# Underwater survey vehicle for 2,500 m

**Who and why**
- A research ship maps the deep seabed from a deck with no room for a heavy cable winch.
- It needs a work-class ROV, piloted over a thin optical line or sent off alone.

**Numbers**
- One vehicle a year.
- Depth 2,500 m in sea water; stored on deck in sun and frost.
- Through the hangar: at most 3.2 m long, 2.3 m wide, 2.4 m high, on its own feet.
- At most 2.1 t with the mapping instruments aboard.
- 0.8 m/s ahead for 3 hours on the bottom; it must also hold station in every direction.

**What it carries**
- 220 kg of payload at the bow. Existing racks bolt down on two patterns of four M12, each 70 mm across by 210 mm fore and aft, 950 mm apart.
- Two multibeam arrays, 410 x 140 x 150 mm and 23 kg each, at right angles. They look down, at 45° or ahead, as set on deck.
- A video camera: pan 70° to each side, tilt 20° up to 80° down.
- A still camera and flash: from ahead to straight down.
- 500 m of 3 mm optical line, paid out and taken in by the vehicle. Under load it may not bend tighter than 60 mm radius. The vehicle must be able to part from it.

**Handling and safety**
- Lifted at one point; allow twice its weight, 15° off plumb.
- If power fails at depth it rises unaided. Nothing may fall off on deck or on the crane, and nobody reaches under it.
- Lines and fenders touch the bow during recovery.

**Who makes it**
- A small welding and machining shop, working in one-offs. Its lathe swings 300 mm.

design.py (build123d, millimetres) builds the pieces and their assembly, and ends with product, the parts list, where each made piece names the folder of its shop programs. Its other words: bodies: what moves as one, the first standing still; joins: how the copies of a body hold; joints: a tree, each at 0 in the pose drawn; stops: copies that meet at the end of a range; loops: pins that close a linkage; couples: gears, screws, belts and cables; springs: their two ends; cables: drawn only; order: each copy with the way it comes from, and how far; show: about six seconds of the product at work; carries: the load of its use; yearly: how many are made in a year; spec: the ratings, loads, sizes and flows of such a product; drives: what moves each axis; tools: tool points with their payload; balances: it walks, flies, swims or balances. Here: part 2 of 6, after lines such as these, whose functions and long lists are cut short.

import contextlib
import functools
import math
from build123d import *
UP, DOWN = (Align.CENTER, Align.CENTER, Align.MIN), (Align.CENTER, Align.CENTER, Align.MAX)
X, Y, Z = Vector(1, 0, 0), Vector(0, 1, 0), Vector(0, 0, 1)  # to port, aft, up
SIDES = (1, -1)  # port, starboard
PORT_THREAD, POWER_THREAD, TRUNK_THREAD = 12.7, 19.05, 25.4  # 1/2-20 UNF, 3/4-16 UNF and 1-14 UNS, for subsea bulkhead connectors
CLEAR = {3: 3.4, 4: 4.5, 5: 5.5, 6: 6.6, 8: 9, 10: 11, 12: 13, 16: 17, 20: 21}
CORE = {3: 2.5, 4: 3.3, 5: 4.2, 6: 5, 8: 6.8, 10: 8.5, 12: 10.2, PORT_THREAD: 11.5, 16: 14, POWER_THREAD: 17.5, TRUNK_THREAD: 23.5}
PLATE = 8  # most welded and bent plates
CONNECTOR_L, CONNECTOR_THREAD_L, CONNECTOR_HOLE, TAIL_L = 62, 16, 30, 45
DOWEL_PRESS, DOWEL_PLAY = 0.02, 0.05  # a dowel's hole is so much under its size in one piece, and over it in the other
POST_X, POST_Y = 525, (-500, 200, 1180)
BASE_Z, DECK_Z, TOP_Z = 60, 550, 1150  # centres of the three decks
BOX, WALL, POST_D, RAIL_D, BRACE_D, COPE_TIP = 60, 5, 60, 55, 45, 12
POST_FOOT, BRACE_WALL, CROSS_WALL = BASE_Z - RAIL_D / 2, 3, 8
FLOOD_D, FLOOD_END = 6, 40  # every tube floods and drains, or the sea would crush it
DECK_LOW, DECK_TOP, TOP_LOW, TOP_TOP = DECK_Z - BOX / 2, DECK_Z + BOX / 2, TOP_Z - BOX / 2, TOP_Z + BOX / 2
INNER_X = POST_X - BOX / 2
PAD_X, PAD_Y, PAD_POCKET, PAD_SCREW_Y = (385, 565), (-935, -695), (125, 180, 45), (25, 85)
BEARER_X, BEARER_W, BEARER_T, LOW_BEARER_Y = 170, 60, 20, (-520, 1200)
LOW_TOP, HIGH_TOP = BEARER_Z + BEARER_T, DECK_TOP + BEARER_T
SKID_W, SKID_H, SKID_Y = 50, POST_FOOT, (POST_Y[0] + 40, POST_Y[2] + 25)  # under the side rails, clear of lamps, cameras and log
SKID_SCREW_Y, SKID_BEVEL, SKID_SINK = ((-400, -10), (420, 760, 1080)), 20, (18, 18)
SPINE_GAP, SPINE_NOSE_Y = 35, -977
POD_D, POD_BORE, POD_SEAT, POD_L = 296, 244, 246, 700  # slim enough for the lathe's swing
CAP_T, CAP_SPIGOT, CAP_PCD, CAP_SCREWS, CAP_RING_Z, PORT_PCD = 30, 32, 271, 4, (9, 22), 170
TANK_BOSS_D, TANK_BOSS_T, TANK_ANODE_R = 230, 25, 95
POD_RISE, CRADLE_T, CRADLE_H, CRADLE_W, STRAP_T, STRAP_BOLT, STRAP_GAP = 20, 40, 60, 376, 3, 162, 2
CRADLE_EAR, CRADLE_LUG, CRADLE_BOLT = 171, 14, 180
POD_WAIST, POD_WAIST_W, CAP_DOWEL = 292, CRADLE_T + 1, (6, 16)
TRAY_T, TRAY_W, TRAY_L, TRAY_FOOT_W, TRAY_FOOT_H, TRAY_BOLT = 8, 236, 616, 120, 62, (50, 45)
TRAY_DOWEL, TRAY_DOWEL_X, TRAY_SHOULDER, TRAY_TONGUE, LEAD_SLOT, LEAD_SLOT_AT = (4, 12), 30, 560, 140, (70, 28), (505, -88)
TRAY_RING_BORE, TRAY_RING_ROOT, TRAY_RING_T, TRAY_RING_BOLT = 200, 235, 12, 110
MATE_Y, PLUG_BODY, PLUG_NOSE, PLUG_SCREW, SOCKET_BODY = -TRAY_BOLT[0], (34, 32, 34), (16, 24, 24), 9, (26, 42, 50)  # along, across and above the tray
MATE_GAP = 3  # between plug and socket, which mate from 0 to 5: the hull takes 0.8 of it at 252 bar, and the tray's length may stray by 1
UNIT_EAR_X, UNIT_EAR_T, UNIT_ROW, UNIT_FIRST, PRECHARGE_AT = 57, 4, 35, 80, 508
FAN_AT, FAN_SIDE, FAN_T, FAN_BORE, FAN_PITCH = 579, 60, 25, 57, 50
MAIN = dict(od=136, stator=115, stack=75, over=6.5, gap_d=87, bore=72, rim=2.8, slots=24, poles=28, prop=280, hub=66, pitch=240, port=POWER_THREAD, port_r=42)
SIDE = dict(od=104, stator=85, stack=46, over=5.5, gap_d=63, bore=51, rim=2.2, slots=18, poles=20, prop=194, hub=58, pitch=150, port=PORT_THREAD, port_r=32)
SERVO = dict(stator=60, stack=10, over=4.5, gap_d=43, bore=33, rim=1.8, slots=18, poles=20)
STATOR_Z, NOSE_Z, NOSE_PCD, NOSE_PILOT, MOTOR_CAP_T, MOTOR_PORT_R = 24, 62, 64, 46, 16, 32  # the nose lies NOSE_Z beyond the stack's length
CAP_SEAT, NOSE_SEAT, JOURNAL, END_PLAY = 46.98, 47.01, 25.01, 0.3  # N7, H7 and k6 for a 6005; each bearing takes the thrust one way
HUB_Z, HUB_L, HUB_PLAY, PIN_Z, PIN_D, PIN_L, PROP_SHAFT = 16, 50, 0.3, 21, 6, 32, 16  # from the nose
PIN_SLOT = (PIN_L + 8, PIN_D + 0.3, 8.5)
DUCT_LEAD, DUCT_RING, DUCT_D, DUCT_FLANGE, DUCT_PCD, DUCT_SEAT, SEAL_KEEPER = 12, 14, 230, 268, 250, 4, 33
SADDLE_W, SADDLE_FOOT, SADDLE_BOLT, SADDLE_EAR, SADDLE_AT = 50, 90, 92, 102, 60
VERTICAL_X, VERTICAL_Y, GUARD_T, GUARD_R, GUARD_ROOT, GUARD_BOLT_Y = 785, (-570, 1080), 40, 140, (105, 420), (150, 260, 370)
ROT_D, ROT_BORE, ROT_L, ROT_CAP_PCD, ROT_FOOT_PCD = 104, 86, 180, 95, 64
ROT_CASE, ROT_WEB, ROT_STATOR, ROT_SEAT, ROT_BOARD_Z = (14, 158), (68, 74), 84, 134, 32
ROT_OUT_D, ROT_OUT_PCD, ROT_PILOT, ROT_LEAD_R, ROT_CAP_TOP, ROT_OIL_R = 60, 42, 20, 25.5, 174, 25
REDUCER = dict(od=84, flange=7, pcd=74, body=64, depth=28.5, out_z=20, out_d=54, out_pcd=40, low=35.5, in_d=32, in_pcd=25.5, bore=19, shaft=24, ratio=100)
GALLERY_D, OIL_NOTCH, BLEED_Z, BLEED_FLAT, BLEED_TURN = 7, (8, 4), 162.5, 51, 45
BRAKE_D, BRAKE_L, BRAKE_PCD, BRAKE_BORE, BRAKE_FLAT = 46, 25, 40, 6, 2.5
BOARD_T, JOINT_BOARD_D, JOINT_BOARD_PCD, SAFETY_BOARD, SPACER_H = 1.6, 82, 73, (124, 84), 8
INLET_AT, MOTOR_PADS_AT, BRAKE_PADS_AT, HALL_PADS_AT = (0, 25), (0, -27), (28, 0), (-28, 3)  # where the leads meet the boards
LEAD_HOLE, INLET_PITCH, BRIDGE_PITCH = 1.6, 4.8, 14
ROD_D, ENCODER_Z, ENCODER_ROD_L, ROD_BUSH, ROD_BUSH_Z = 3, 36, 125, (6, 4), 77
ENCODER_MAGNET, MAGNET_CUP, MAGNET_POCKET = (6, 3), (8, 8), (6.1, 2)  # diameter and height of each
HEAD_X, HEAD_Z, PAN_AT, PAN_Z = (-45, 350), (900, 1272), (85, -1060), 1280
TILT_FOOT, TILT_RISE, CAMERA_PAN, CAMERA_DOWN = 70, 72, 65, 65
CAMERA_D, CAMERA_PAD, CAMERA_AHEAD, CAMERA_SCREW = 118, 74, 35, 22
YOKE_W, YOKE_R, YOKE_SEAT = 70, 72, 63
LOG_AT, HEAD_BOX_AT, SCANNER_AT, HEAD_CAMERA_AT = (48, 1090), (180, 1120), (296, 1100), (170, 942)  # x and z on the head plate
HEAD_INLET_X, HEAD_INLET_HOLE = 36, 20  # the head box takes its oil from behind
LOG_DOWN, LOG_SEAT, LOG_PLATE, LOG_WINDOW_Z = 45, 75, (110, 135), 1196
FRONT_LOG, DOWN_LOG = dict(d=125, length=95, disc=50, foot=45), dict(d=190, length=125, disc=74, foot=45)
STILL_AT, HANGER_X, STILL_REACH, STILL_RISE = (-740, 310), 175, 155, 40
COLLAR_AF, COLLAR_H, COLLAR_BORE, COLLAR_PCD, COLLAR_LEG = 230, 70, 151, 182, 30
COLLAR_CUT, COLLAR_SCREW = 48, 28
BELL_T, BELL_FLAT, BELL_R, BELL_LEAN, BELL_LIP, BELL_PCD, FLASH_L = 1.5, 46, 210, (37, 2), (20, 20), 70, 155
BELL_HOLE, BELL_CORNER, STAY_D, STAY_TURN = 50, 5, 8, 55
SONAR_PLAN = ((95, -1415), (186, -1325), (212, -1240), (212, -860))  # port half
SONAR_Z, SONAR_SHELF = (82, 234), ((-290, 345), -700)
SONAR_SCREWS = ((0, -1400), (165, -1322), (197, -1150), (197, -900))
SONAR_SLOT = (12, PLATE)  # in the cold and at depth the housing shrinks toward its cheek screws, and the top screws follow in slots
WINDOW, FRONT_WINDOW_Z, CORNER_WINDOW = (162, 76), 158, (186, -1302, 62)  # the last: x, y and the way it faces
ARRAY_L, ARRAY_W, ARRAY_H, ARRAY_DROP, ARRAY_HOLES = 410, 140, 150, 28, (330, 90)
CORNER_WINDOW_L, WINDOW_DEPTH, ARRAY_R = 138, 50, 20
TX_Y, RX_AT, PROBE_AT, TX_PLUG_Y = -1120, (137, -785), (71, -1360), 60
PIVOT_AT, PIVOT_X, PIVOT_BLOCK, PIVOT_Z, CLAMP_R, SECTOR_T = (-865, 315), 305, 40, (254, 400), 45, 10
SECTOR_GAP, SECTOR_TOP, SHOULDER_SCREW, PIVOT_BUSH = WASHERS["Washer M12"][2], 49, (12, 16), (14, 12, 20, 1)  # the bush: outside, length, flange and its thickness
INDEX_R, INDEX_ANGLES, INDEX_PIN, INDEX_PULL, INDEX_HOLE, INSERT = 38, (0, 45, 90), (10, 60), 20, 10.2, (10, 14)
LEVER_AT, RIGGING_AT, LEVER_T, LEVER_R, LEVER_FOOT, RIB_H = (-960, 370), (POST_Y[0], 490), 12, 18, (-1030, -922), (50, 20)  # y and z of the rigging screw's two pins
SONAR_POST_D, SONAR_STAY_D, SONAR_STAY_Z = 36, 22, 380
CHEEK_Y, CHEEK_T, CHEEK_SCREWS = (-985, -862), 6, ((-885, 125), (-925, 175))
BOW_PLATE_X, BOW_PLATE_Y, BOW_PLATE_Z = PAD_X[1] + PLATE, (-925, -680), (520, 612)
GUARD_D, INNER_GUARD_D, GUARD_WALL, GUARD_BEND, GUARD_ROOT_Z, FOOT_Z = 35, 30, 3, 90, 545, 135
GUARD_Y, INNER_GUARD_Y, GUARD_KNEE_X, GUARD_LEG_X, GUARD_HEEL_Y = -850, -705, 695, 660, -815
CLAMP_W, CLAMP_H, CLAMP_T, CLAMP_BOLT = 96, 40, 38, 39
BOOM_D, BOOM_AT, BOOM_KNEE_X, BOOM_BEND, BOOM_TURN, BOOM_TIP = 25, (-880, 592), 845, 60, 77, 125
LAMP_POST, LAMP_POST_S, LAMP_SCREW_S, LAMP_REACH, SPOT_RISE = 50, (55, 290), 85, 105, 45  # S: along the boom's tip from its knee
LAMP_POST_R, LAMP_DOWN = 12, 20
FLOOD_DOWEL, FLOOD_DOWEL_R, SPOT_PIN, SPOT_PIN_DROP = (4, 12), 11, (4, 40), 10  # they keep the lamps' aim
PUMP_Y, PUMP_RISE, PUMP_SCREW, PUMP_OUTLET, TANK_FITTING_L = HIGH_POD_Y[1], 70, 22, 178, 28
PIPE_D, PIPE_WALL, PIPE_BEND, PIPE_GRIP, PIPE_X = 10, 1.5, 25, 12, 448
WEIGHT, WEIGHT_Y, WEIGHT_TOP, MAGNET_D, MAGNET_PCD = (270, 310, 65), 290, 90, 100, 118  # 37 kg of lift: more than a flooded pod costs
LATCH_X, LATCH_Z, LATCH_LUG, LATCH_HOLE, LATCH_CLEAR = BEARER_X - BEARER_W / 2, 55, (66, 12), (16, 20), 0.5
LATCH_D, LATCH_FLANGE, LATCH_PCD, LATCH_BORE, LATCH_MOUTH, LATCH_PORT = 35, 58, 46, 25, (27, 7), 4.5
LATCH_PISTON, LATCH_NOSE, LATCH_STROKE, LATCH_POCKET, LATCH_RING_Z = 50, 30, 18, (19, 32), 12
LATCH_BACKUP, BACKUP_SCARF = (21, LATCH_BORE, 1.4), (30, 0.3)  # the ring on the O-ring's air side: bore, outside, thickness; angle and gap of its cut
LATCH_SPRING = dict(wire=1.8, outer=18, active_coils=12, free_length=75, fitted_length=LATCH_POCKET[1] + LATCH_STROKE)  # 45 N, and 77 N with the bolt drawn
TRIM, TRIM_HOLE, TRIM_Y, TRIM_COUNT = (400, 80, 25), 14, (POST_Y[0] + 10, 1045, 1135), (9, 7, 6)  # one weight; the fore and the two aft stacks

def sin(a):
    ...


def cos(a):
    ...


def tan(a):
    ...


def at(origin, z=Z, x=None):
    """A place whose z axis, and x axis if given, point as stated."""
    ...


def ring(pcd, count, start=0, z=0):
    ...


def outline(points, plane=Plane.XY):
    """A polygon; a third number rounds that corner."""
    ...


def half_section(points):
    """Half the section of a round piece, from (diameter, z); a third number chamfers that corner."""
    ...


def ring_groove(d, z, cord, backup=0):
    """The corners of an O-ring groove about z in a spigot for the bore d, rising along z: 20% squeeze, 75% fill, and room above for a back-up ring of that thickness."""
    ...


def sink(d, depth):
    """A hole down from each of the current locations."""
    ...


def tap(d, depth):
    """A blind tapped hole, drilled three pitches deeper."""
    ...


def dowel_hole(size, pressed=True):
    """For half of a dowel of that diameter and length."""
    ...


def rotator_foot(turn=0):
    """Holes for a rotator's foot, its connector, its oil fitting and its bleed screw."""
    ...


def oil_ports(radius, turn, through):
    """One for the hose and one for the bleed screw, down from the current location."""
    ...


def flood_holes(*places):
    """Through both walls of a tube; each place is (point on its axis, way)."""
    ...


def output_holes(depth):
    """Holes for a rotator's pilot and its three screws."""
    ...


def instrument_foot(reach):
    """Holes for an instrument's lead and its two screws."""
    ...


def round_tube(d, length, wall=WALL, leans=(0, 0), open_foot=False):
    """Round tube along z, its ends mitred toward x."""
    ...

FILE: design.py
def make_skid():
    """A strip along y, its ends cut back below."""
    with BuildPart() as skid:
        extrude(outline([(SKID_Y[0], SKID_H), (SKID_Y[0] + SKID_H * tan(SKID_BEVEL), 0), (SKID_Y[1] - SKID_H * tan(SKID_BEVEL), 0), (SKID_Y[1], SKID_H)], Plane.YZ), SKID_W / 2, both=True)
        with Locations(*[at((0, y, 0), -Z) for row in SKID_SCREW_Y for y in row]):
            sink(CLEAR[8], SKID_H)
            sink(*SKID_SINK)
        with Locations(*[(0, y, SKID_H) for y in POST_Y[1:]]):
            sink(CLEAR[8], SKID_H)  # the posts drain here
    return skid.part


def make_drop_weight():
    """On the magnet it hangs clear of the two latch bolts; with the magnet off it settles on them."""
    hole_z = LATCH_Z + LATCH_CLEAR - (LATCH_HOLE[0] - SHOULDER_SCREW[0]) / 2 - WEIGHT_TOP + WEIGHT[2]
    with BuildPart() as weight:
        with BuildSketch():
            RectangleRounded(*WEIGHT[:2], 15)
        extrude(amount=WEIGHT[2])
        with Locations(*[at((s * WEIGHT[0] / 2, 0, hole_z), X * s) for s in SIDES]):
            sink(*LATCH_HOLE)
    return weight.part


LATCH_DEPTH = PIVOT_BUSH[3] + LATCH_PISTON + LATCH_STROKE
LATCH_GROOVE = ring_groove(LATCH_BORE, LATCH_RING_Z, 2.5, LATCH_BACKUP[2])


def make_latch_body():
    """A blind cylinder with air shut in behind the bolt; the sea reaches the bolt's front by two ports in the flange. At 252 bar its wall bears 103 MPa."""
    (mouth, deep), end = LATCH_MOUTH, LATCH_DEPTH + PLATE
    with BuildPart() as body:
        revolve(half_section([(mouth, 0), (LATCH_FLANGE, 0, 0.5), (LATCH_FLANGE, PLATE, 0.5), (LATCH_D, PLATE), (LATCH_D, end, 2), (0, end),
                              (0, LATCH_DEPTH), (LATCH_BORE, LATCH_DEPTH), (LATCH_BORE, deep + 3), (mouth, deep)]), Axis.Z)
        with Locations(*ring(LATCH_PCD, 2, 0, PLATE)):
            sink(CLEAR[5], PLATE)
        with Locations(at((0, 0, PLATE / 2), Y)):
            Cylinder(LATCH_PORT / 2, LATCH_FLANGE + 2, mode=Mode.SUBTRACT)
    return body.part


def make_latch_bolt():
    """Its nose lies below z = 0, its piston above. The sea draws it from the weight by 32 m, and the spring has it home again at 5 m."""
    tip, skirt, (pocket, deep) = SHOULDER_SCREW[0] - 0.05, LATCH_BORE - 0.1, LATCH_POCKET
    with BuildPart() as bolt:
        revolve(half_section([(0, -LATCH_NOSE), (tip, -LATCH_NOSE, 2), (tip, 0), (skirt, 0, 0.5), *LATCH_GROOVE, (skirt, LATCH_PISTON, 0.5),
                              (pocket, LATCH_PISTON), (pocket, LATCH_PISTON - deep), (0, LATCH_PISTON - deep)]), Axis.Z)
    return bolt.part


def make_latch_spring():
    return make_washer(LATCH_SPRING["outer"] - 2 * LATCH_SPRING["wire"], LATCH_SPRING["outer"], LATCH_SPRING["fitted_length"])


def make_trim_weight():
    with BuildPart() as weight:
        Box(*TRIM, align=UP)
        with Locations(*[(s * BEARER_X, 0, TRIM[2]) for s in SIDES]):
            sink(TRIM_HOLE, TRIM[2])
    return weight.part


# ---------------------------------------------------------------- pressure pods


def make_pod_tube():
    """Cradles and straps sit in its two waists, so it can't walk. At 252 bar the hoop stress there is 167 MPa."""
    end, seat = POD_L / 2, POD_L / 2 - CAP_SPIGOT - 4
    waists = [(d, z + way * POD_WAIST_W / 2) for z in (-BEARER_X, BEARER_X) for d, way in ((POD_D, -1), (POD_WAIST, -1), (POD_WAIST, 1), (POD_D, 1))]
    with BuildPart() as tube:
        revolve(half_section([(POD_D, -end, 1), *waists, (POD_D, end, 1), (POD_SEAT + 2, end), (POD_SEAT, end - 3), (POD_SEAT, seat), (POD_BORE, seat - 1),
                              (POD_BORE, 1 - seat), (POD_SEAT, -seat), (POD_SEAT, 3 - end), (POD_SEAT + 2, -end)]), Axis.Z)
        with Locations(Pos(0, 0, end), Rot(180, 0, 0) * Pos(0, 0, end)):
            with PolarLocations(CAP_PCD / 2, CAP_SCREWS, 45):
                tap(8, 20)
        with Locations(*[at((0, CAP_PCD / 2, s * end), Z * s) for s in SIDES]):
            dowel_hole(CAP_DOWEL)
    return tube.part


CAP_PORTS = {  # by the number of leads: how many ports stand in the ring, the angle of the first, and the threads of the large ones
    0: (0, 0, {0: POWER_THREAD}),
    1: (0, 0, {0: POWER_THREAD}),
    6: (6, 120, {2: POWER_THREAD, 3: POWER_THREAD, 6: POWER_THREAD}),
    9: (9, 30, {6: POWER_THREAD, 9: POWER_THREAD}),
    10: (9, 30, {2: TRUNK_THREAD, 3: TRUNK_THREAD, 6: POWER_THREAD, 9: TRUNK_THREAD}),
}
TANK_ANODE = at((0, -TANK_ANODE_R, -CAP_SPIGOT - TANK_BOSS_T), -Z)


def ports(count):
    """The ring's ports, and last the middle one."""
    return [*ring(PORT_PCD, *CAP_PORTS[count][:2], CAP_T), (0, 0, CAP_T)]


def port_thread(count, k):
    return CAP_PORTS[count][2].get(k, PORT_THREAD)


def pod_cap(count, boss=0):
    """The flange lies above z = 0, the spigot with its two O-rings below. The middle port takes a lead, or else the relief valve."""
    grooves = [corner for z in CAP_RING_Z[::-1] for corner in ring_groove(POD_SEAT, -z, 5)]
    floor = [(0, -CAP_SPIGOT - boss), *[(TANK_BOSS_D, -CAP_SPIGOT - boss, 1.5), (TANK_BOSS_D, -CAP_SPIGOT)] * bool(boss)]
    with BuildPart() as cap:
        revolve(half_section([*floor, (POD_SEAT - 0.1, -CAP_SPIGOT, 1.5), *grooves, (POD_SEAT - 0.1, 0), (POD_D, 0, 1), (POD_D, CAP_T, 3), (0, CAP_T)]), Axis.Z)
        with Locations(*ring(CAP_PCD, CAP_SCREWS, 45, CAP_T)):
            sink(CLEAR[8], CAP_T)
        with Locations(*ring(CAP_PCD, 2, 0, CAP_T)):
            sink(8, CAP_T)  # threads for jacking the cap off; the anodes keep them clean
        with Locations(at((0, CAP_PCD / 2, 0), -Z)):
            dowel_hole(CAP_DOWEL, pressed=False)
        for k, point in enumerate(ports(count)):
            with Locations(point):
                sink(port_thread(count, k), CONNECTOR_THREAD_L + 3)
                sink(CORE[port_thread(count, k)], CAP_T + CAP_SPIGOT + boss)
        if boss:
            with Locations(TANK_ANODE):
                tap(8, 12)
        if count > 1:
            with Locations(*[at((s * TRAY_BOLT[0], TRAY_BOLT[1], -CAP_SPIGOT), -Z) for s in SIDES]):
                tap(6, 14)
            with Locations(*[at((s * TRAY_DOWEL_X, TRAY_BOLT[1], -CAP_SPIGOT), -Z) for s in SIDES]):
                dowel_hole(TRAY_DOWEL)
    return cap.part


def make_battery_cap():
    return pod_cap(1)


def make_tank_cap():
    """Its inner face is wet and in tension, so it is of 6061, which doesn't crack in brine, and thicker for it: 132 MPa at the port. An anode stands low on that face."""
    return pod_cap(1, TANK_BOSS_T)


def make_drive_cap():
    return pod_cap(6)


def make_electronics_cap():
    return pod_cap(9)


def make_trunk_cap():
    """The electronics pod's port cap, where the three trunks to the bow leave."""
    return pod_cap(10)


def make_pod_cradle():
    with BuildPart() as cradle:
        with BuildSketch():
            add(outline([(0, 0), (CRADLE_W / 2, 0), (CRADLE_W / 2, CRADLE_LUG), (CRADLE_EAR, CRADLE_LUG), (CRADLE_EAR, CRADLE_H), (0, CRADLE_H)]))
            mirror(about=Plane.YZ)
            with Locations((0, POD_RISE + POD_D / 2)):
                Circle(POD_WAIST / 2, mode=Mode.SUBTRACT)
        extrude(amount=CRADLE_T)
        with Locations(*[at((s * STRAP_BOLT, CRADLE_H, CRADLE_T / 2), Y) for s in SIDES]):
            tap(8, 20)
        with Locations(*[at((s * CRADLE_BOLT, CRADLE_LUG, CRADLE_T / 2), Y) for s in SIDES]):
            sink(CLEAR[8], CRADLE_LUG)
    return cradle.part


STRAP_LEG, STRAP_R = POD_RISE + POD_D / 2 - CRADLE_H - STRAP_GAP, 3


def make_pod_strap():
    """One screw takes up its length; the other draws it tight through disc springs, which follow as the pod shrinks."""
    r, ear = POD_WAIST / 2, CRADLE_EAR + 1
    with BuildPart() as strap:
        with BuildSketch():
            add(outline([(r, 0), (r, -STRAP_LEG, STRAP_R + STRAP_T), (ear, -STRAP_LEG), (ear, STRAP_T - STRAP_LEG), (r + STRAP_T, STRAP_T - STRAP_LEG, STRAP_R), (r + STRAP_T, 0)]))
            mirror(about=Plane.YZ)
        extrude(amount=CRADLE_T)
        revolve(outline([(r, 0), (r + STRAP_T, 0), (r + STRAP_T, CRADLE_T), (r, CRADLE_T)], Plane.XZ), Axis.Z, 180)
        with Locations(*[at((s * STRAP_BOLT, STRAP_T - STRAP_LEG, CRADLE_T / 2), Y) for s in SIDES]):
            sink(CLEAR[8], STRAP_T)
    return strap.part


def angle_section(long, high, t=PLATE, r=None):
    """A bent plate in the xz plane: one leg lies along +x on z = 0, the other stands on x = 0."""
    r = r or 1.5 * t
    return outline([(long, 0), (long, t), (t, t, r), (t, high), (0, high), (0, 0, r + t)], Plane.XZ)


UNIT_ROWS = [UNIT_FIRST + k * UNIT_ROW for k in range(14)] + [PRECHARGE_AT]
FAN_HOLES = [(a * FAN_PITCH / 2, b * FAN_PITCH / 2) for a in SIDES for b in SIDES]
PLUG_X = POD_L - 2 * CAP_SPIGOT - SOCKET_BODY[0] - MATE_GAP - PLUG_BODY[0] / 2


def make_tray():
    """Dowelled and bolted to a cap by its foot, and borne by a ring at its shoulders; the units stand on both faces, and the fan blows from one to the other."""
    start, bolt_z = UNIT_FIRST - 40, TRAY_BOLT[1] + TRAY_T / 2
    with BuildPart() as tray:
        extrude(angle_section(TRAY_L, TRAY_FOOT_H, TRAY_T), TRAY_FOOT_W / 2, both=True)
        with Locations((start, 0)):
            Box(TRAY_SHOULDER - start, TRAY_W, TRAY_T, align=(Align.MIN, Align.CENTER, Align.MIN))
            Box(TRAY_L - start, TRAY_TONGUE, TRAY_T, align=(Align.MIN, Align.CENTER, Align.MIN))
        with BuildSketch(), Locations(LEAD_SLOT_AT):
            SlotOverall(*LEAD_SLOT)
        extrude(amount=TRAY_T, mode=Mode.SUBTRACT)
        with Locations(*[(x, s * UNIT_EAR_X, TRAY_T) for x in UNIT_ROWS for s in SIDES], *[(FAN_AT + x, y, TRAY_T) for x, y in FAN_HOLES], *[(PLUG_X + s * PLUG_SCREW, MATE_Y, TRAY_T) for s in SIDES]):
            sink(4, TRAY_T)
        with Locations((FAN_AT, 0, TRAY_T)):
            sink(FAN_BORE, TRAY_T)
        with Locations(*[at((TRAY_T, s * TRAY_BOLT[0], bolt_z), X) for s in SIDES]):
            sink(CLEAR[6], TRAY_T)
        with Locations(*[at((TRAY_T, s * TRAY_DOWEL_X, bolt_z), X) for s in SIDES]):
            sink(TRAY_DOWEL[0] + DOWEL_PLAY, TRAY_T)
        with Locations(*[at((TRAY_SHOULDER, s * TRAY_RING_BOLT, TRAY_T / 2), X) for s in SIDES]):
            tap(4, 10)
    return tray.part


def make_tray_ring():
    """Its O-ring bears on the pod's bore, and gives as the pod shrinks at depth."""
    d, (_, low), *_, (_, high) = POD_BORE - 1, *ring_groove(POD_BORE, TRAY_RING_T / 2, 5)
    with BuildPart() as part:
        revolve(half_section([(TRAY_RING_BORE, 0), (d, 0, 0.5), (d, low), (TRAY_RING_ROOT, low), (TRAY_RING_ROOT, high), (d, high), (d, TRAY_RING_T, 1), (TRAY_RING_BORE, TRAY_RING_T)]), Axis.Z)
        with Locations(*ring(2 * TRAY_RING_BOLT, 2, 0, TRAY_RING_T)):
            sink(CLEAR[4], TRAY_RING_T)
        with Locations((0, -TRAY_RING_BOLT, TRAY_RING_T)):
            sink(8, TRAY_RING_T)  # for the leak probe
    return part.part


def make_safety_board():
    with BuildPart() as board:
        with BuildSketch():
            RectangleRounded(SAFETY_BOARD[1], SAFETY_BOARD[0], 3)
            with GridLocations(2 * UNIT_ROW, 2 * UNIT_EAR_X, 2, 2):
                Circle(2.15, mode=Mode.SUBTRACT)
        extrude(amount=BOARD_T)
    return board.part


# ---------------------------------------------------------------- thrusters


def nose(size):
    return size["stack"] + NOSE_Z


def motor_case(size):
    """Open at z = 0 for the stator; bearing and shaft seal sit in the nose."""
    od, d, n, seat = size["od"], size["stator"], nose(size), STATOR_Z + size["stack"]
    room = round(d - 2 * size["rim"] + 2)
    with BuildPart() as case:
        revolve(half_section([(od, 0, 0.5), (od, n - 20), (80, n), (NOSE_PILOT, n), (NOSE_PILOT, n + 2, 0.5), (35, n + 2, 0.6), (35, n - 5), (24, n - 5), (24, n - 11), (41, n - 11), (41, n - 14 + END_PLAY),
                              (NOSE_SEAT, n - 14 + END_PLAY), (NOSE_SEAT, n - 26, 0.6), (room, n - 26), (room, seat), (d + 0.05, seat), (d + 0.05, 16), (d + 1, 15), (d + 1, 0, 1)]), Axis.Z)
        with Locations(Rot(180, 0, 0)):
            with PolarLocations((od - 9) / 2, 4, 45):
                tap(4, 11)
        with Locations(*ring(NOSE_PCD, 4, 45, n)):
            tap(5, 10)
    return case.part


def motor_cap(size):
    od, d = size["od"], size["stator"] + 1
    with BuildPart() as cap:
        revolve(half_section([(0, -MOTOR_CAP_T), (od, -MOTOR_CAP_T, 0.8), (od, 0, 0.5), (d - 0.1, 0), *ring_groove(d, 6, 2.5), (d - 0.1, 12, 1), (CAP_SEAT, 12, 0.6), (CAP_SEAT, 0), (41, 0), (41, -3), (0, -3)]), Axis.Z)
        with Locations(Pos(0, 0, -MOTOR_CAP_T) * Rot(180, 0, 0)):
            with PolarLocations((od - 9) / 2, 4, 45):
                sink(CLEAR[4], MOTOR_CAP_T)
            with Locations((size["port_r"], 0)):
                sink(size["port"], CONNECTOR_THREAD_L + 3)
                sink(CORE[size["port"]], MOTOR_CAP_T + 12)
            with Locations((-MOTOR_PORT_R, 0)):
                tap(8, 12)  # for the anode
            oil_ports(MOTOR_PORT_R, 90, MOTOR_CAP_T + 12)
    return cap.part


def motor_shaft(size):
    """Two journals, the rotor's drum, the seal's track, the propeller's seat and an M12 end; the nut clamps the seat's end, not the plastic hub."""
    n, drum, collar = nose(size), size["bore"] - 0.04, STATOR_Z + size["stack"] + 2
    seat = n + HUB_Z + HUB_L + HUB_PLAY
    with BuildPart() as shaft:
        revolve(half_section([(0, 0), (JOURNAL, 0, 0.8), (JOURNAL, 12), (31, 12), (31, STATOR_Z - 2), (drum, STATOR_Z - 2, 0.6), (drum, collar), (size["bore"] + 4, collar), (size["bore"] + 4, collar + 3, 0.5), (31, collar + 3),
                              (31, n - 26), (JOURNAL, n - 26), (JOURNAL, n - 14, 0.8), (20, n - 14), (20, n + HUB_Z - 3), (18, n + HUB_Z), (PROP_SHAFT - 0.05, n + HUB_Z), (PROP_SHAFT - 0.05, seat, 0.3),
                              (12, seat), (12, seat + 1), (9.5, seat + 1), (9.5, seat + 4), (12, seat + 4), (12, seat + 20, 1.2), (0, seat + 20)]), Axis.Z)
        with Locations(at((0, PROP_SHAFT / 2, n + PIN_Z), Y)):
            sink(PIN_D - DOWEL_PRESS, PROP_SHAFT)
    return shaft.part


def make_main_motor_case():
    return motor_case(MAIN)


def make_side_motor_case():
    return motor_case(SIDE)


def make_main_motor_cap():
    return motor_cap(MAIN)


def make_side_motor_cap():
    return motor_cap(SIDE)


def make_main_motor_shaft():
    return motor_shaft(MAIN)


def make_side_motor_shaft():
    return motor_shaft(SIDE)


def pin_slot():
    """The slot in a hub's face, on z = 0, that takes the drive pin."""
    with BuildSketch() as slot:
        SlotOverall(*PIN_SLOT[:2], rotation=90)
    return slot.sketch


def propeller(size, hand=1):
    """Four wide-tipped blades of constant pitch for a duct."""
    tip, hub = size["prop"] / 2, size["hub"]
    with BuildPart() as blade:
        for r, chord, thick in ((hub / 2 - 12, 44, 14), (0.45 * tip, 0.46 * tip, 11), (0.75 * tip, 0.62 * tip, 7), (tip + 1, 0.68 * tip, 4)):
            slope = hand * min(math.degrees(math.atan2(size["pitch"], 2 * math.pi * r)), 52)
            with BuildSketch(Plane.YZ.offset(r)):
                with Locations((0, HUB_L / 2)):
                    Ellipse(chord / 2, thick / 2, rotation=slope)
        loft()
        Cylinder(tip, 2 * HUB_L, mode=Mode.INTERSECT)
    with BuildPart() as prop:
        revolve(half_section([(0, 0), (hub, 0, 2), (hub, HUB_L - 6), (hub - 12, HUB_L), (0, HUB_L)]), Axis.Z)
        with PolarLocations(0, 4):
            add(blade.part)
        with Locations((0, 0, HUB_L)):
            sink(PROP_SHAFT + 0.2, HUB_L)
        extrude(pin_slot(), PIN_SLOT[2], dir=Z, mode=Mode.SUBTRACT)
    return prop.part


def make_port_propeller():
    return propeller(MAIN)


def make_starboard_propeller():
    return propeller(MAIN, -1)


def make_side_propeller():
    return propeller(SIDE)


def nose_holes():
    """In a ring on z = 0: the motor's pilot, a lip that keeps its seal in, and its four screws."""
    with Locations(at((0, 0, 0), -Z)):
        sink(NOSE_PILOT + 0.3, 2.5)
    with Locations((0, 0, DUCT_RING)):
        sink(SEAL_KEEPER, DUCT_RING)
        with PolarLocations(NOSE_PCD / 2, 4, 45):
            sink(CLEAR[5], DUCT_RING)
            sink(11, DUCT_RING - PLATE)


def duct(size, lead_d, tail_d, length, struts):
    """A nozzle on struts from a ring that bolts to the motor's nose, which is z = 0."""
    throat, lip, end = size["prop"] / 2 + 3, lead_d / 2, length - DUCT_LEAD
    with BuildPart() as nozzle:
        with BuildSketch(Plane.XZ):
            with BuildLine():
                Polyline((throat, 24), (throat, 62), (tail_d / 2 - 4, end), (tail_d / 2, end), (lip, 4 - DUCT_LEAD))
                ThreePointArc((lip, 4 - DUCT_LEAD), (lip - 4, -DUCT_LEAD), (lip - 8, 3 - DUCT_LEAD))
                SagittaArc((lip - 8, 3 - DUCT_LEAD), (throat, 24), 1)
            make_face()
        revolve(axis=Axis.Z)
        Cylinder(41, DUCT_RING, align=UP)
        with BuildSketch(Plane.YZ.offset(38)) as foil:
            with Locations((0, DUCT_RING / 2)):
                SlotOverall(DUCT_RING - 1, 11, rotation=90)
        strut = extrude(foil.sketch, throat + 6 - 38, dir=X, mode=Mode.PRIVATE)
        with PolarLocations(0, struts):
            add(strut)
        nose_holes()
    return nozzle.part


def make_main_duct():
    return duct(MAIN, 320, 300, 112, 6)


def make_side_duct():
    with BuildPart() as nozzle:
        add(duct(SIDE, DUCT_D, DUCT_D - 10, 92, 4))
        revolve(half_section([(DUCT_D - 8, -DUCT_LEAD - 1), (DUCT_FLANGE, -DUCT_LEAD - 1, 1), (DUCT_FLANGE, -DUCT_SEAT), (DUCT_D - 8, -DUCT_SEAT)]), Axis.Z)
        with Locations(*ring(DUCT_PCD, 4, 45, -DUCT_SEAT)):
            sink(CLEAR[6], DUCT_LEAD)
    return nozzle.part

def make_saddle():
    """Joins a rotator's output, at -x, to the main motor along z."""
    with BuildPart() as saddle:
        with BuildSketch():
            add(outline([(-1, -SADDLE_EAR), (-1, SADDLE_EAR), (-34, SADDLE_EAR, 10), (-SADDLE_FOOT, 34), (-SADDLE_FOOT, -34), (-34, -SADDLE_EAR, 10)]))
            Circle(MAIN["od"] / 2, mode=Mode.SUBTRACT)
        extrude(amount=SADDLE_W / 2 + 5, both=True)
        with Locations(at((-SADDLE_FOOT, 0, 0), -X, Y)):
            sink(ROT_PILOT + 0.2, 4)
        with Locations(at((0, 0, 0), X, Y)):
            with PolarLocations(ROT_OUT_PCD / 2, 3, 90):
                sink(CLEAR[8], SADDLE_FOOT)
                sink(14, SADDLE_FOOT - PLATE)
        with Locations(*[at((-1, s * SADDLE_BOLT, 0), X) for s in SIDES]):
            tap(8, 18)
    return saddle.part


def make_saddle_clamp():
    with BuildPart() as clamp:
        with BuildSketch() as shape:
            Circle(MAIN["od"] / 2 + 9)
            with Locations((10, 0)):
                Rectangle(18, 2 * SADDLE_EAR)
            with Locations((1, 0)):
                Rectangle(200, 300, align=(Align.MAX, Align.CENTER), mode=Mode.SUBTRACT)
            fillet(shape.vertices().filter_by(lambda v: v.X > 15 and abs(v.Y) < SADDLE_BOLT), 8.5)
            Circle(MAIN["od"] / 2, mode=Mode.SUBTRACT)
        extrude(amount=SADDLE_W / 2, both=True)
        with Locations(*[at((19, s * SADDLE_BOLT, 0), X) for s in SIDES]):
            sink(CLEAR[8], 18)
    return clamp.part


def make_thruster_guard():
    """A teardrop plate under the top rail that carries a vertical thruster."""
    root = INNER_X - VERTICAL_X
    with BuildPart() as guard:
        with BuildSketch():
            with BuildLine():
                rim = ThreePointArc(*[(GUARD_R * cos(a), GUARD_R * sin(a)) for a in (42, -50, -154)])
                Polyline(rim @ 1, (root + BOX + 8, GUARD_ROOT[0]), (root, GUARD_ROOT[0]), (root, GUARD_ROOT[1]), (root + BOX + 50, GUARD_ROOT[1]), rim @ 0)
            make_face()
            Circle(DUCT_D / 2 + 1, mode=Mode.SUBTRACT)
            with PolarLocations(DUCT_PCD / 2, 4, 45):
                Circle(CLEAR[6] / 2, mode=Mode.SUBTRACT)
            with Locations(*[(POST_X - VERTICAL_X, y) for y in GUARD_BOLT_Y]):
                Circle(CLEAR[10] / 2, mode=Mode.SUBTRACT)
        extrude(amount=GUARD_T)
        fillet(guard.edges().filter_by(Axis.Z).sort_by_distance((root + BOX + 8, GUARD_ROOT[0], GUARD_T / 2))[0], 12)
    return guard.part


# ---------------------------------------------------------------- rotator


REDUCER_SCREWS = [point[:2] for k, point in enumerate(ring(REDUCER["pcd"], 12)) if k % 6]  # the oil passes through the other two holes


def make_rotator_case():
    """The reducer and the stator go in from the top; the brake hangs under the web."""
    low, high = ROT_CASE
    bell = ROT_SEAT - 30
    with BuildPart() as case:
        revolve(half_section([(ROT_D, low, 0.5), (ROT_D, high, 0.5), (ROT_BORE, high, 1), (ROT_BORE, ROT_SEAT), (REDUCER["body"] + 0.03, ROT_SEAT, 0.6), (REDUCER["body"] + 0.03, bell),
                              (SERVO["stator"] + 0.05, bell, 0.6), (SERVO["stator"] + 0.05, ROT_STATOR), (58, ROT_STATOR), (58, ROT_WEB[1]), (16, ROT_WEB[1]), (16, ROT_WEB[0]), (ROT_BORE, ROT_WEB[0]), (ROT_BORE, low, 1)]), Axis.Z)
        with Locations(Pos(0, 0, high), Pos(0, 0, low) * Rot(180, 0, 0)):
            with PolarLocations(ROT_CAP_PCD / 2, 4):
                tap(4, 11)
        with Locations(*[(x, y, ROT_SEAT) for x, y in REDUCER_SCREWS]):
            tap(3, 7)
        with Locations(*ring(REDUCER["pcd"], 2, 0, ROT_SEAT)):
            sink(GALLERY_D, ROT_SEAT - ROT_WEB[0])  # oil galleries
        with Locations(*ring(BRAKE_PCD, 3, 90, ROT_WEB[1])):
            sink(3, ROT_WEB[1] - ROT_WEB[0])
        with Locations((0, -ROT_LEAD_R, ROT_WEB[1])):
            sink(5, ROT_WEB[1] - ROT_WEB[0])  # motor leads
    return case.part


def make_rotator_foot():
    """The rear cap: mounting face, connector, oil ports, and a ledge for the board, notched so that the oil passes round the board's edge."""
    low = ROT_CASE[0]
    with BuildPart() as foot:
        revolve(half_section([(0, 0), (84, 0, 0.5), (84, 6), (ROT_D, 6, 0.5), (ROT_D, low, 0.5), (ROT_BORE - 0.1, low), *ring_groove(ROT_BORE, low + 7, 2.5), (ROT_BORE - 0.1, ROT_BOARD_Z, 1), (65, ROT_BOARD_Z, 0.5), (65, 18), (0, 18)]), Axis.Z)
        with Locations(*ring(ROT_CAP_PCD, 4, 0, low)):
            sink(CLEAR[4], low)
        with Locations(Rot(180, 0, 0)):
            sink(PORT_THREAD, 18)
            oil_ports(ROT_OIL_R, 0, 18)
            with PolarLocations(ROT_FOOT_PCD / 2, 4, 45):
                tap(6, 10)
        with Locations(*ring(JOINT_BOARD_PCD, 3, 90, ROT_BOARD_Z)):
            tap(3, 8)
        with Locations((0, 0, ROT_BOARD_Z)), PolarLocations(JOINT_BOARD_PCD / 2, 6):
            Box(20, *OIL_NOTCH, align=DOWN, mode=Mode.SUBTRACT)
    return foot.part


CAP_BLEED = Rot(0, 0, BLEED_TURN) * at((BLEED_FLAT, 0, BLEED_Z), X)


def make_rotator_cap():
    """Holds the lip seal; the bleed screw opens just under it, at the far end from the oil's inlet."""
    high = ROT_CASE[1]
    with BuildPart() as cap:
        revolve(half_section([(66, high - 12, 0.5), (ROT_BORE - 0.1, high - 12, 1), *ring_groove(ROT_BORE, high - 6, 2.5), (ROT_BORE - 0.1, high), (ROT_D, high, 0.5), (ROT_D, ROT_CAP_TOP, 0.8),
                              (80, ROT_CAP_TOP, 0.8), (80, ROT_CAP_TOP - 8), (62, ROT_CAP_TOP - 8), (62, high - 2), (66, high - 2)]), Axis.Z)
        with Locations(*ring(ROT_CAP_PCD, 4, 0, ROT_CAP_TOP)):
            sink(CLEAR[4], ROT_CAP_TOP - high)
        with Locations(CAP_BLEED):
            Box(40, 40, 2, align=UP, mode=Mode.SUBTRACT)
            sink(4, 10)
            sink(CORE[4], BLEED_FLAT / 2)
    return cap.part


ROT_FACE, ROT_INPUT = ROT_SEAT + REDUCER["out_z"], ROT_SEAT - REDUCER["low"]
OUTPUT_SCREWS = [point for k, point in enumerate(ring(REDUCER["out_pcd"], 12, 0, ROT_FACE + 6)) if k % 4 != 3]  # between the three M8


def make_rotator_output():
    """Runs in the lip seal; its nine screws have O-rings under their heads."""
    with BuildPart() as output:
        revolve(half_section([(0, ROT_FACE + 3), (28, ROT_FACE + 3), (28, ROT_FACE), (REDUCER["out_d"] + 0.04, ROT_FACE), (REDUCER["out_d"] + 0.04, ROT_FACE - 0.7), (ROT_OUT_D, ROT_FACE - 0.7, 0.3),
                              (ROT_OUT_D, ROT_L - 3), (ROT_OUT_D - 2, ROT_L), (ROT_PILOT, ROT_L), (ROT_PILOT, ROT_L + 3, 0.6), (0, ROT_L + 3)]), Axis.Z)
        with Locations(*[(x, y, ROT_L) for x, y, _ in OUTPUT_SCREWS]):
            sink(CLEAR[3], ROT_L - ROT_FACE)
            sink(6, ROT_L - ROT_FACE - 6)
        with Locations(*ring(ROT_OUT_PCD, 3, 90, ROT_L)):
            tap(8, 15)
        with Locations(at((0, 0, ROT_FACE + 3), -Z)):
            sink(ROD_D + 0.05, 8)
    return output.part


def make_rotor_hub():
    """Carries the rotor on the reducer's input; its stub has a flat for the brake, and a bush in its bore steadies the encoder rod."""
    low, seat, bush = ROT_STATOR - 2, SERVO["bore"] - 0.04, ROD_BUSH[0]
    with BuildPart() as hub:
        revolve(half_section([(3.5, 56), (BRAKE_BORE - 0.03, 56, 0.3), (BRAKE_BORE - 0.03, 70), (12, 70, 0.5), (12, low), (seat, low, 0.5), (seat, low + 14), (36, low + 14), (36, ROT_INPUT, 0.3),
                              (REDUCER["bore"] - 0.03, ROT_INPUT), (REDUCER["bore"] - 0.03, ROT_INPUT + 4, 0.5), (8, ROT_INPUT + 4), (8, low), (bush, low - 0.6), (bush, ROD_BUSH_Z - 2), (3.5, ROD_BUSH_Z - 2.75)]), Axis.Z)
        with Locations(*ring(REDUCER["in_pcd"], 3, 0, ROT_INPUT)):
            sink(CLEAR[3], ROT_INPUT - low)
        with Locations((BRAKE_FLAT - 0.03, 0, 56)):
            Box(4, 10, 12, align=(Align.MIN, Align.CENTER, Align.MIN), mode=Mode.SUBTRACT)
    return hub.part


def make_encoder_rod():
    with BuildPart() as rod:
        Cylinder(ROD_D / 2, ENCODER_ROD_L, align=UP)
    return rod.part


def make_magnet_cup():
    """Centres the encoder's magnet on the end of the rod."""
    (d, high), (pocket, deep) = MAGNET_CUP, MAGNET_POCKET
    with BuildPart() as cup:
        revolve(half_section([(pocket, 0), (d, 0, 0.2), (d, high, 0.2), (ROD_D + 0.05, high), (ROD_D + 0.05, deep), (pocket, deep)]), Axis.Z)
    return cup.part


def make_joint_board():
    with BuildPart() as board:
        with BuildSketch():
            Circle(JOINT_BOARD_D / 2)
            with PolarLocations(JOINT_BOARD_PCD / 2, 3, 90):
                Circle(1.6, mode=Mode.SUBTRACT)
            for middle, pitch, count in ((INLET_AT, INLET_PITCH, 4), (MOTOR_PADS_AT, BRIDGE_PITCH, 3)):
                with Locations(middle), GridLocations(pitch, 0, count, 1):
                    Circle(LEAD_HOLE / 2, mode=Mode.SUBTRACT)
        extrude(amount=BOARD_T)
    return board.part


# ---------------------------------------------------------------- camera head, still camera and flash


def make_head_plate():
    with BuildPart() as plate:
        with BuildSketch():
            add(outline([(HEAD_X[0], 1020, 20), (90, HEAD_Z[0], 20), (HEAD_X[1], HEAD_Z[0], 20), (HEAD_X[1], HEAD_Z[1], 20), (HEAD_X[0], HEAD_Z[1])]))
            with Locations((LOG_AT[0], LOG_WINDOW_Z)):
                SlotOverall(LOG_PLATE[0] + 20, 40, mode=Mode.SUBTRACT)
            with Locations(SCANNER_AT):
                instrument_foot(45)
            with Locations(HEAD_CAMERA_AT):
                instrument_foot(22)
            with Locations(HEAD_BOX_AT):
                SlotOverall(206, 26, rotation=90, mode=Mode.SUBTRACT)
                with Locations((0, 115), (0, -115)):
                    Circle(CLEAR[6] / 2, mode=Mode.SUBTRACT)
                with Locations((HEAD_INLET_X, 0)):
                    Circle(HEAD_INLET_HOLE / 2, mode=Mode.SUBTRACT)
        extrude(amount=PLATE)
    return plate.part


def make_log_plate():
    """Leans out from the head plate, so that the log looks ahead and down."""
    with BuildPart() as plate:
        with BuildSketch():
            add(outline([(-LOG_PLATE[0] / 2, 0), (LOG_PLATE[0] / 2, 0), (LOG_PLATE[0] / 2, LOG_PLATE[1], 40), (-LOG_PLATE[0] / 2, LOG_PLATE[1], 40)]))
            with Locations((0, LOG_SEAT)):
                Circle(13, mode=Mode.SUBTRACT)
            with Locations(*[(s * FRONT_LOG["foot"], LOG_SEAT) for s in SIDES]):
                Circle(CLEAR[6] / 2, mode=Mode.SUBTRACT)
        extrude(amount=PLATE)
    return plate.part


def make_pan_shelf():
    back = SPINE_NOSE_Y - PAN_AT[1]
    with BuildPart() as shelf:
        with BuildSketch():
            add(outline([(-54, -54, 45), (54, -54, 45), (90, back), (-90, back)]))
            add(rotator_foot(), mode=Mode.SUBTRACT)
        extrude(amount=PLATE)
    return shelf.part


def make_tilt_bracket():
    """Stands on the pan output and carries the tilt rotator."""
    with BuildPart() as bracket:
        extrude(angle_section(TILT_FOOT + PLATE + 36, TILT_RISE + 46), 46, both=True)
        with Locations(Pos(TILT_FOOT + PLATE, 0, PLATE)):
            output_holes(PLATE)
        with BuildSketch(Plane.YZ):
            with Locations((0, TILT_RISE)):
                add(rotator_foot())
        extrude(amount=PLATE, mode=Mode.SUBTRACT)
    return bracket.part


def make_camera_foot():
    """A yoke from the tilt output back over the rotator, so that the video camera rides close to the pan axis."""
    with BuildPart() as foot:
        extrude(angle_section(YOKE_R + 36, YOKE_SEAT + 24), YOKE_W / 2, both=True)
        with Locations((YOKE_R, 0, PLATE)):
            output_holes(PLATE)
        with Locations(*[at((PLATE, s * CAMERA_SCREW, YOKE_SEAT), X) for s in SIDES]):
            sink(CLEAR[8], PLATE)
    return foot.part


def make_camera_collar():
    """Eight-sided, on z = 0; its leg is screwed on at -x."""
    half, cut, end = COLLAR_AF / 2, COLLAR_CUT, COLLAR_LEG - STILL_REACH
    with BuildPart() as collar:
        with BuildSketch():
            add(outline([(end, -cut), (-cut - 10, -half), (cut, -half), (half, -cut), (half, cut), (cut, half), (-cut - 10, half), (end, cut)]))
            Circle(COLLAR_BORE / 2, mode=Mode.SUBTRACT)
            with PolarLocations(COLLAR_PCD / 2, 4, 45):
                Circle(CLEAR[8] / 2, mode=Mode.SUBTRACT)
        extrude(amount=COLLAR_H)
        with Locations(*[at((end, s * COLLAR_SCREW, COLLAR_H / 2), -X) for s in SIDES]):
            tap(8, 28)
    return collar.part


def make_collar_leg():
    """Stands on a rotator's output."""
    with BuildPart() as leg:
        with BuildSketch():
            add(outline([(-COLLAR_CUT, -36, 20), (COLLAR_CUT, -36, 20), (COLLAR_CUT, STILL_RISE + COLLAR_H), (-COLLAR_CUT, STILL_RISE + COLLAR_H)]))
        extrude(amount=COLLAR_LEG)
        with Locations((0, 0, COLLAR_LEG)):
            output_holes(COLLAR_LEG)
        with Locations(*[(s * COLLAR_SCREW, STILL_RISE + COLLAR_H / 2, COLLAR_LEG) for s in SIDES]):
            sink(CLEAR[8], COLLAR_LEG)
    return leg.part


def bell_point(lean, out=0):
    """A point on the reflector's inside, or out from it, where its wall leans so far from the axis."""
    centre = (BELL_FLAT - BELL_R * cos(BELL_LEAN[0]), BELL_R * sin(BELL_LEAN[0]))
    return centre[0] + (BELL_R + out) * cos(lean), centre[1] - (BELL_R + out) * sin(lean)


def bell_wall():
    """The reflector's inside, from its centre hole to its lip."""
    inside = [bell_point(a) for a in (BELL_LEAN[0], sum(BELL_LEAN) / 2, BELL_LEAN[1])]
    with BuildLine() as wall:
        Line((BELL_HOLE / 2, 0), inside[0])
        ThreePointArc(*inside)
        Line(inside[2], (inside[2][0] + BELL_LIP[0], inside[2][1] + BELL_LIP[1]))
        fillet(wall.vertices().sort_by_distance(inside[0])[0], BELL_CORNER)
    return wall.wire()


def make_flash_reflector():
    """Spun bell with a flared lip; its inside floor is z = 0."""
    wall = bell_wall()
    with BuildPart() as bell:
        with BuildSketch(Plane.XZ):
            with BuildLine():
                offset(wall, BELL_T, side=Side.RIGHT)
            make_face()
        revolve(axis=Axis.Z)
        with Locations(*ring(BELL_PCD, 3)):
            sink(CLEAR[4], BELL_T)
    return bell.part


STAY_LEAN = (BELL_LEAN[0] - 2, BELL_LEAN[1] + 2)


def make_reflector_stay():
    with BuildPart() as stay:
        with BuildLine(Plane.XZ) as path:
            ThreePointArc(*[bell_point(a, BELL_T + STAY_D / 2) for a in (STAY_LEAN[0], sum(STAY_LEAN) / 2, STAY_LEAN[1])])
        with BuildSketch(Plane(path.line @ 0, z_dir=path.line % 0)):
            Circle(STAY_D / 2)
        sweep()
    return stay.part


# ---------------------------------------------------------------- sonar head


def sonar_outline():
    return [*SONAR_PLAN, *[(-x, y) for x, y in SONAR_PLAN[::-1]]]


def sonar_windows():
    """The oval windows and their lengths: one ahead, and one round each corner."""
    x, y, way = CORNER_WINDOW
    corners = [at((s * x, y, FRONT_WINDOW_Z), (s * sin(way), -cos(way), 0), (cos(way), s * sin(way), 0)) for s in SIDES]
    return [(at((0, SONAR_PLAN[0][1], FRONT_WINDOW_Z), -Y, X), WINDOW[0]), *[(corner, CORNER_WINDOW_L) for corner in corners]]


SONAR_SCREW_AT = sorted({(s * x, y) for s in SIDES for x, y in SONAR_SCREWS})


def make_sonar_housing():
    """A black block that shields the transmit array."""
    low, high = SONAR_Z
    with BuildPart() as block:
        with BuildSketch(Plane.XY.offset(low)):
            add(outline(sonar_outline()))
            with Locations((0, TX_Y)):
                RectangleRounded(ARRAY_W + 4, ARRAY_L + 4, ARRAY_R + 2, mode=Mode.SUBTRACT)
        extrude(amount=high - low)
        for window, long in sonar_windows():
            with BuildSketch(Plane(window)):
                SlotOverall(long, WINDOW[1])
            extrude(amount=WINDOW_DEPTH, both=True, mode=Mode.SUBTRACT)
        with Locations(*[(x, y, high) for x, y in SONAR_SCREW_AT]):
            tap(INSERT[0], INSERT[1] + 3)
        with Locations(*[at((s * SONAR_PLAN[-1][0], y, z), X * s) for s in SIDES for y, z in CHEEK_SCREWS]):
            tap(INSERT[0], INSERT[1] + 3)
    return block.part


def array_holes():
    """Where the two arrays' screws pass the plate."""
    pairs = [(a * ARRAY_HOLES[0] / 2, b * ARRAY_HOLES[1] / 2) for a in SIDES for b in SIDES]
    return [(v, TX_Y + u) for u, v in pairs], [(RX_AT[0] + u, RX_AT[1] + v) for u, v in pairs]


def make_sonar_plate():
    (x0, x1), back = SONAR_SHELF
    front = PIVOT_AT[0] - 35
    side, held = SONAR_PLAN[-1][0], sum(y for y, _ in CHEEK_SCREWS) / len(CHEEK_SCREWS)
    with BuildPart() as plate:
        with BuildSketch():
            add(outline([*SONAR_PLAN[:3], (side, front), (x1, front, 8), (x1, back, 8), (x0, back, 8), (x0, front, 8), (-side, front), *[(-x, y) for x, y in SONAR_PLAN[2::-1]]]))
            for x, y in SONAR_SCREW_AT:
                with Locations((x, y)):
                    SlotOverall(*SONAR_SLOT, rotation=math.degrees(math.atan2(y - held, x)), mode=Mode.SUBTRACT)
            with Locations(*array_holes()[0], *array_holes()[1]):
                Circle(CLEAR[8] / 2, mode=Mode.SUBTRACT)
            with Locations(PROBE_AT):
                Circle(4, mode=Mode.SUBTRACT)
            with Locations((0, TX_Y + TX_PLUG_Y)):
                Circle(20, mode=Mode.SUBTRACT)
        extrude(amount=PLATE)
    return plate.part


def make_sonar_cheek():
    top = SONAR_Z[1] + PLATE + 50
    with BuildPart() as cheek:
        with BuildSketch():
            add(outline([(CHEEK_Y[1], 105, 8), (CHEEK_Y[1], SONAR_Z[1] - 1), (PIVOT_AT[0] - 36, SONAR_Z[1] - 1), (PIVOT_AT[0] - 36, top, 8), (CHEEK_Y[0], top, 8), (CHEEK_Y[0], 200, 20), (-900, 105, 8)]))
            with Locations(*CHEEK_SCREWS):
                Circle(CLEAR[6] / 2, mode=Mode.SUBTRACT)
        extrude(amount=CHEEK_T)
    return cheek.part


def make_array_spacer():
    with BuildPart() as spacer:
        revolve(half_section([(CLEAR[8], 0), (24, 0, 0.5), (24, ARRAY_DROP, 0.5), (CLEAR[8], ARRAY_DROP)]), Axis.Z)
    return spacer.part


def make_sector():
    """Swings about the origin on a bush; the clamp screw runs in the slot, whose ends are the stops at 0 and 90 degrees, and the index pin locks it in three places."""
    foot, back, top = SONAR_Z[1] + PLATE - PIVOT_AT[1], CLAMP_R + 22, SECTOR_TOP
    with BuildPart() as sector:
        with BuildSketch():
            add(outline([(-28, foot), (back, foot), (back, 24, 15), (15, top, 20), (-top, top, top), (-top, -15, 20)]))
            Circle(PIVOT_BUSH[0] / 2, mode=Mode.SUBTRACT)
            SlotArc(CenterArc((0, 0), CLAMP_R, -90, 90), 12.4, mode=Mode.SUBTRACT)
            with Locations(*[(-INDEX_R * sin(a), INDEX_R * cos(a)) for a in INDEX_ANGLES]):
                Circle(INDEX_HOLE / 2, mode=Mode.SUBTRACT)
        extrude(amount=SECTOR_T)
    return sector.part


def pin_plate(pin, foot, level):
    """A plate drawn in y and z: it stands or hangs by its foot at that level, and is rounded about a bush."""
    (y, z), beyond = pin, math.copysign(LEVER_R, pin[1] - level)
    corners = [(foot[0], level), (foot[1], level), (y + LEVER_R, z + beyond, LEVER_R - 2), (y - LEVER_R, z + beyond, LEVER_R - 2)]
    with BuildPart() as plate:
        with BuildSketch():
            add(outline(corners if beyond > 0 else corners[::-1]))
            with Locations(pin):
                Circle(PIVOT_BUSH[0] / 2, mode=Mode.SUBTRACT)
        extrude(amount=LEVER_T)
    return plate.part


def make_sonar_lever():
    return pin_plate(LEVER_AT, LEVER_FOOT, SONAR_Z[1] + PLATE)


def make_rigging_lug():
    return pin_plate(RIGGING_AT, [RIGGING_AT[0] - s * (BOX / 2 - WALL) for s in SIDES], DECK_LOW)


def make_sonar_rib():
    """Carries the lever's pull across the plate, from cheek to cheek."""
    side, (middle, end) = SONAR_PLAN[-1][0], RIB_H
    with BuildPart() as rib:
        extrude(outline([(-side, 0), (side, 0), (side, end), (2 * LEVER_T, middle), (-2 * LEVER_T, middle), (-side, end)]), PLATE)
    return rib.part


def make_pivot_block():
    with BuildPart() as block:
        with Locations((0, 0, PIVOT_Z[0])):
            Box(PIVOT_BLOCK, PIVOT_BLOCK, PIVOT_Z[1] - PIVOT_Z[0], align=UP)
        for rise, d in ((INDEX_R, INDEX_HOLE), (0, 10), (-CLAMP_R, 12)):
            with Locations(at((PIVOT_BLOCK / 2, 0, PIVOT_AT[1] + rise), X)):
                sink(d, PIVOT_BLOCK)
    return block.part


def make_sonar_post():
    return round_tube(SONAR_POST_D, DECK_LOW - PIVOT_Z[1])


def make_sonar_stay():
    return round_tube(SONAR_STAY_D, (DECK_LOW - SONAR_STAY_Z) / cos(45), BRACE_WALL, (-45, 45))


# ---------------------------------------------------------------- guards and booms


def bent_tube(corners, d, radius, wall=GUARD_WALL, floods=True):
    """Without a wall it is a bar; a tube that floods has a hole near each end."""
    ends = [(Vector(corners[a]), Vector(corners[b])) for a, b in ((0, 1), (-1, -2))]
    with BuildPart() as tube:
        with BuildLine() as path:
            FilletPolyline(*corners, radius=radius)
        with BuildSketch(Plane(corners[0], z_dir=ends[0][1] - ends[0][0])):
            Circle(d / 2)
            if wall:
                Circle(d / 2 - wall, mode=Mode.SUBTRACT)
        sweep(path=path.wire())
        if wall and floods:
            flood_holes(*[(end + (corner - end).normalized() * FLOOD_END / 2, Z) for end, corner in ends])
    return tube.part


def guard_path(side):
    """From the bow plate out, down, aft, and in to the clamp on the post."""
    foot = CLAMP_T * cos(45)
    corners = [(BOW_PLATE_X, GUARD_Y, GUARD_ROOT_Z), (GUARD_KNEE_X, GUARD_Y, GUARD_ROOT_Z), (GUARD_LEG_X, GUARD_HEEL_Y, FOOT_Z), (GUARD_LEG_X, POST_Y[0] + POST_X - GUARD_LEG_X, FOOT_Z), (POST_X + foot, POST_Y[0] - foot, FOOT_Z)]
    return [(side * x, y, z) for x, y, z in corners]


INNER_GUARD_PATH = [(BOW_PLATE_X, GUARD_ROOT_Z, 0), (GUARD_KNEE_X, GUARD_ROOT_Z, 0), (GUARD_LEG_X, FOOT_Z + 9, 0)]
BOOM_PATH = [(BOW_PLATE_X, BOOM_AT[1], 0), (BOOM_KNEE_X, BOOM_AT[1], 0), (BOOM_KNEE_X + BOOM_TIP * cos(BOOM_TURN), BOOM_AT[1] + BOOM_TIP * sin(BOOM_TURN), 0)]


def make_port_guard():
    return bent_tube(guard_path(1), GUARD_D, GUARD_BEND)


def make_starboard_guard():
    return bent_tube(guard_path(-1), GUARD_D, GUARD_BEND)


def make_inner_guard():
    with BuildPart() as guard:
        add(bent_tube(INNER_GUARD_PATH, INNER_GUARD_D, GUARD_BEND))
        with Locations((GUARD_LEG_X, FOOT_Z)):
            Cylinder(GUARD_D / 2 + 0.2, BOX, mode=Mode.SUBTRACT)
    return guard.part


def on_boom(s):
    """A place on the boom's tip, in the boom's plane: z along the tip, x inboard."""
    along = Vector(cos(BOOM_TURN), sin(BOOM_TURN), 0)
    return at(Vector(BOOM_PATH[1]) + along * s, along, Z.cross(along))


def make_boom():
    with BuildPart() as boom:
        add(bent_tube(BOOM_PATH, BOOM_D, BOOM_BEND, None))
        with Locations(on_boom(LAMP_SCREW_S) * at(X * BOOM_D, X)):
            sink(CLEAR[8], 2 * BOOM_D)
    return boom.part


BOW_PLATE_SCREW_Y = (sum(PAD_Y) / 2 - PAD_SCREW_Y[1], sum(PAD_Y) / 2 + PAD_SCREW_Y[0])


def make_bow_plate():
    (y0, y1), (z0, z1) = BOW_PLATE_Y, BOW_PLATE_Z
    with BuildPart() as plate:
        with BuildSketch():
            add(outline([(y0, z0, 8), (y1, z0, 8), (y1, DECK_TOP, 8), (y0 + 90, DECK_TOP), (y0 + 75, z1, 8), (y0, z1, 8)]))
            with Locations(*[(y, DECK_Z) for y in BOW_PLATE_SCREW_Y]):
                Circle(CLEAR[10] / 2, mode=Mode.SUBTRACT)
        extrude(amount=PLATE)
    return plate.part


def post_clamp(hole):
    with BuildPart() as clamp:
        with BuildSketch():
            add(outline([(-CLAMP_W / 2, 1), (CLAMP_W / 2, 1), (CLAMP_W / 2, CLAMP_T, 2), (-CLAMP_W / 2, CLAMP_T, 2)]))
            Circle(POST_D / 2, mode=Mode.SUBTRACT)
        extrude(amount=CLAMP_H / 2, both=True)
        with Locations(*[at((s * CLAMP_BOLT, CLAMP_T, 0), Y) for s in SIDES]):
            sink(hole, CLAMP_T)
    return clamp.part


def make_guard_foot():
    return post_clamp(CLEAR[8])


def make_post_clamp():
    return post_clamp(8)


def make_lamp_post():
    """Sits on the boom's tip; the flood lamp's screw pins it there. It has a dowel hole for the port lamp and one for the starboard lamp."""
    low, high = LAMP_POST_S
    with BuildPart() as post:
        with BuildSketch(Plane.XY.offset(low)):
            RectangleRounded(LAMP_POST, LAMP_POST, LAMP_POST_R)
        extrude(amount=high - low)
        with Locations(at((0, 0, low), -Z)):
            sink(BOOM_D, BOOM_TIP - low + 2)
        with Locations(at((LAMP_POST / 2, 0, LAMP_SCREW_S), X)):
            sink(CLEAR[8], LAMP_POST)
        with Locations(*[at((LAMP_POST / 2, s * FLOOD_DOWEL_R * cos(LAMP_DOWN), LAMP_SCREW_S - FLOOD_DOWEL_R * sin(LAMP_DOWN)), X) for s in SIDES]):
            dowel_hole(FLOOD_DOWEL)
        with Locations((0, 0, high)):
            tap(10, 24)
        with Locations(at((LAMP_POST / 2, 0, high - SPOT_PIN_DROP), X)):
            sink(SPOT_PIN[0] - DOWEL_PRESS, LAMP_POST)
    return post.part


# ---------------------------------------------------------------- ballast pipe and winder

TANK_Z = HIGH_TOP + POD_RISE + POD_D / 2
PIPE_PATH = [(POD_L / 2 + CAP_T + TANK_FITTING_L - PIPE_GRIP, 0, TANK_Z), (PIPE_X, 0, TANK_Z), (PIPE_X, 0, LOW_TOP + PUMP_RISE), (PUMP_OUTLET - PIPE_GRIP, 0, LOW_TOP + PUMP_RISE)]


def make_ballast_pipe():
    """Seamless tube from the pump to the tank. It has 252 bar outside and next to none inside: 100 MPa in its wall."""
    return bent_tube(PIPE_PATH, PIPE_D, PIPE_BEND, PIPE_WALL, floods=False)
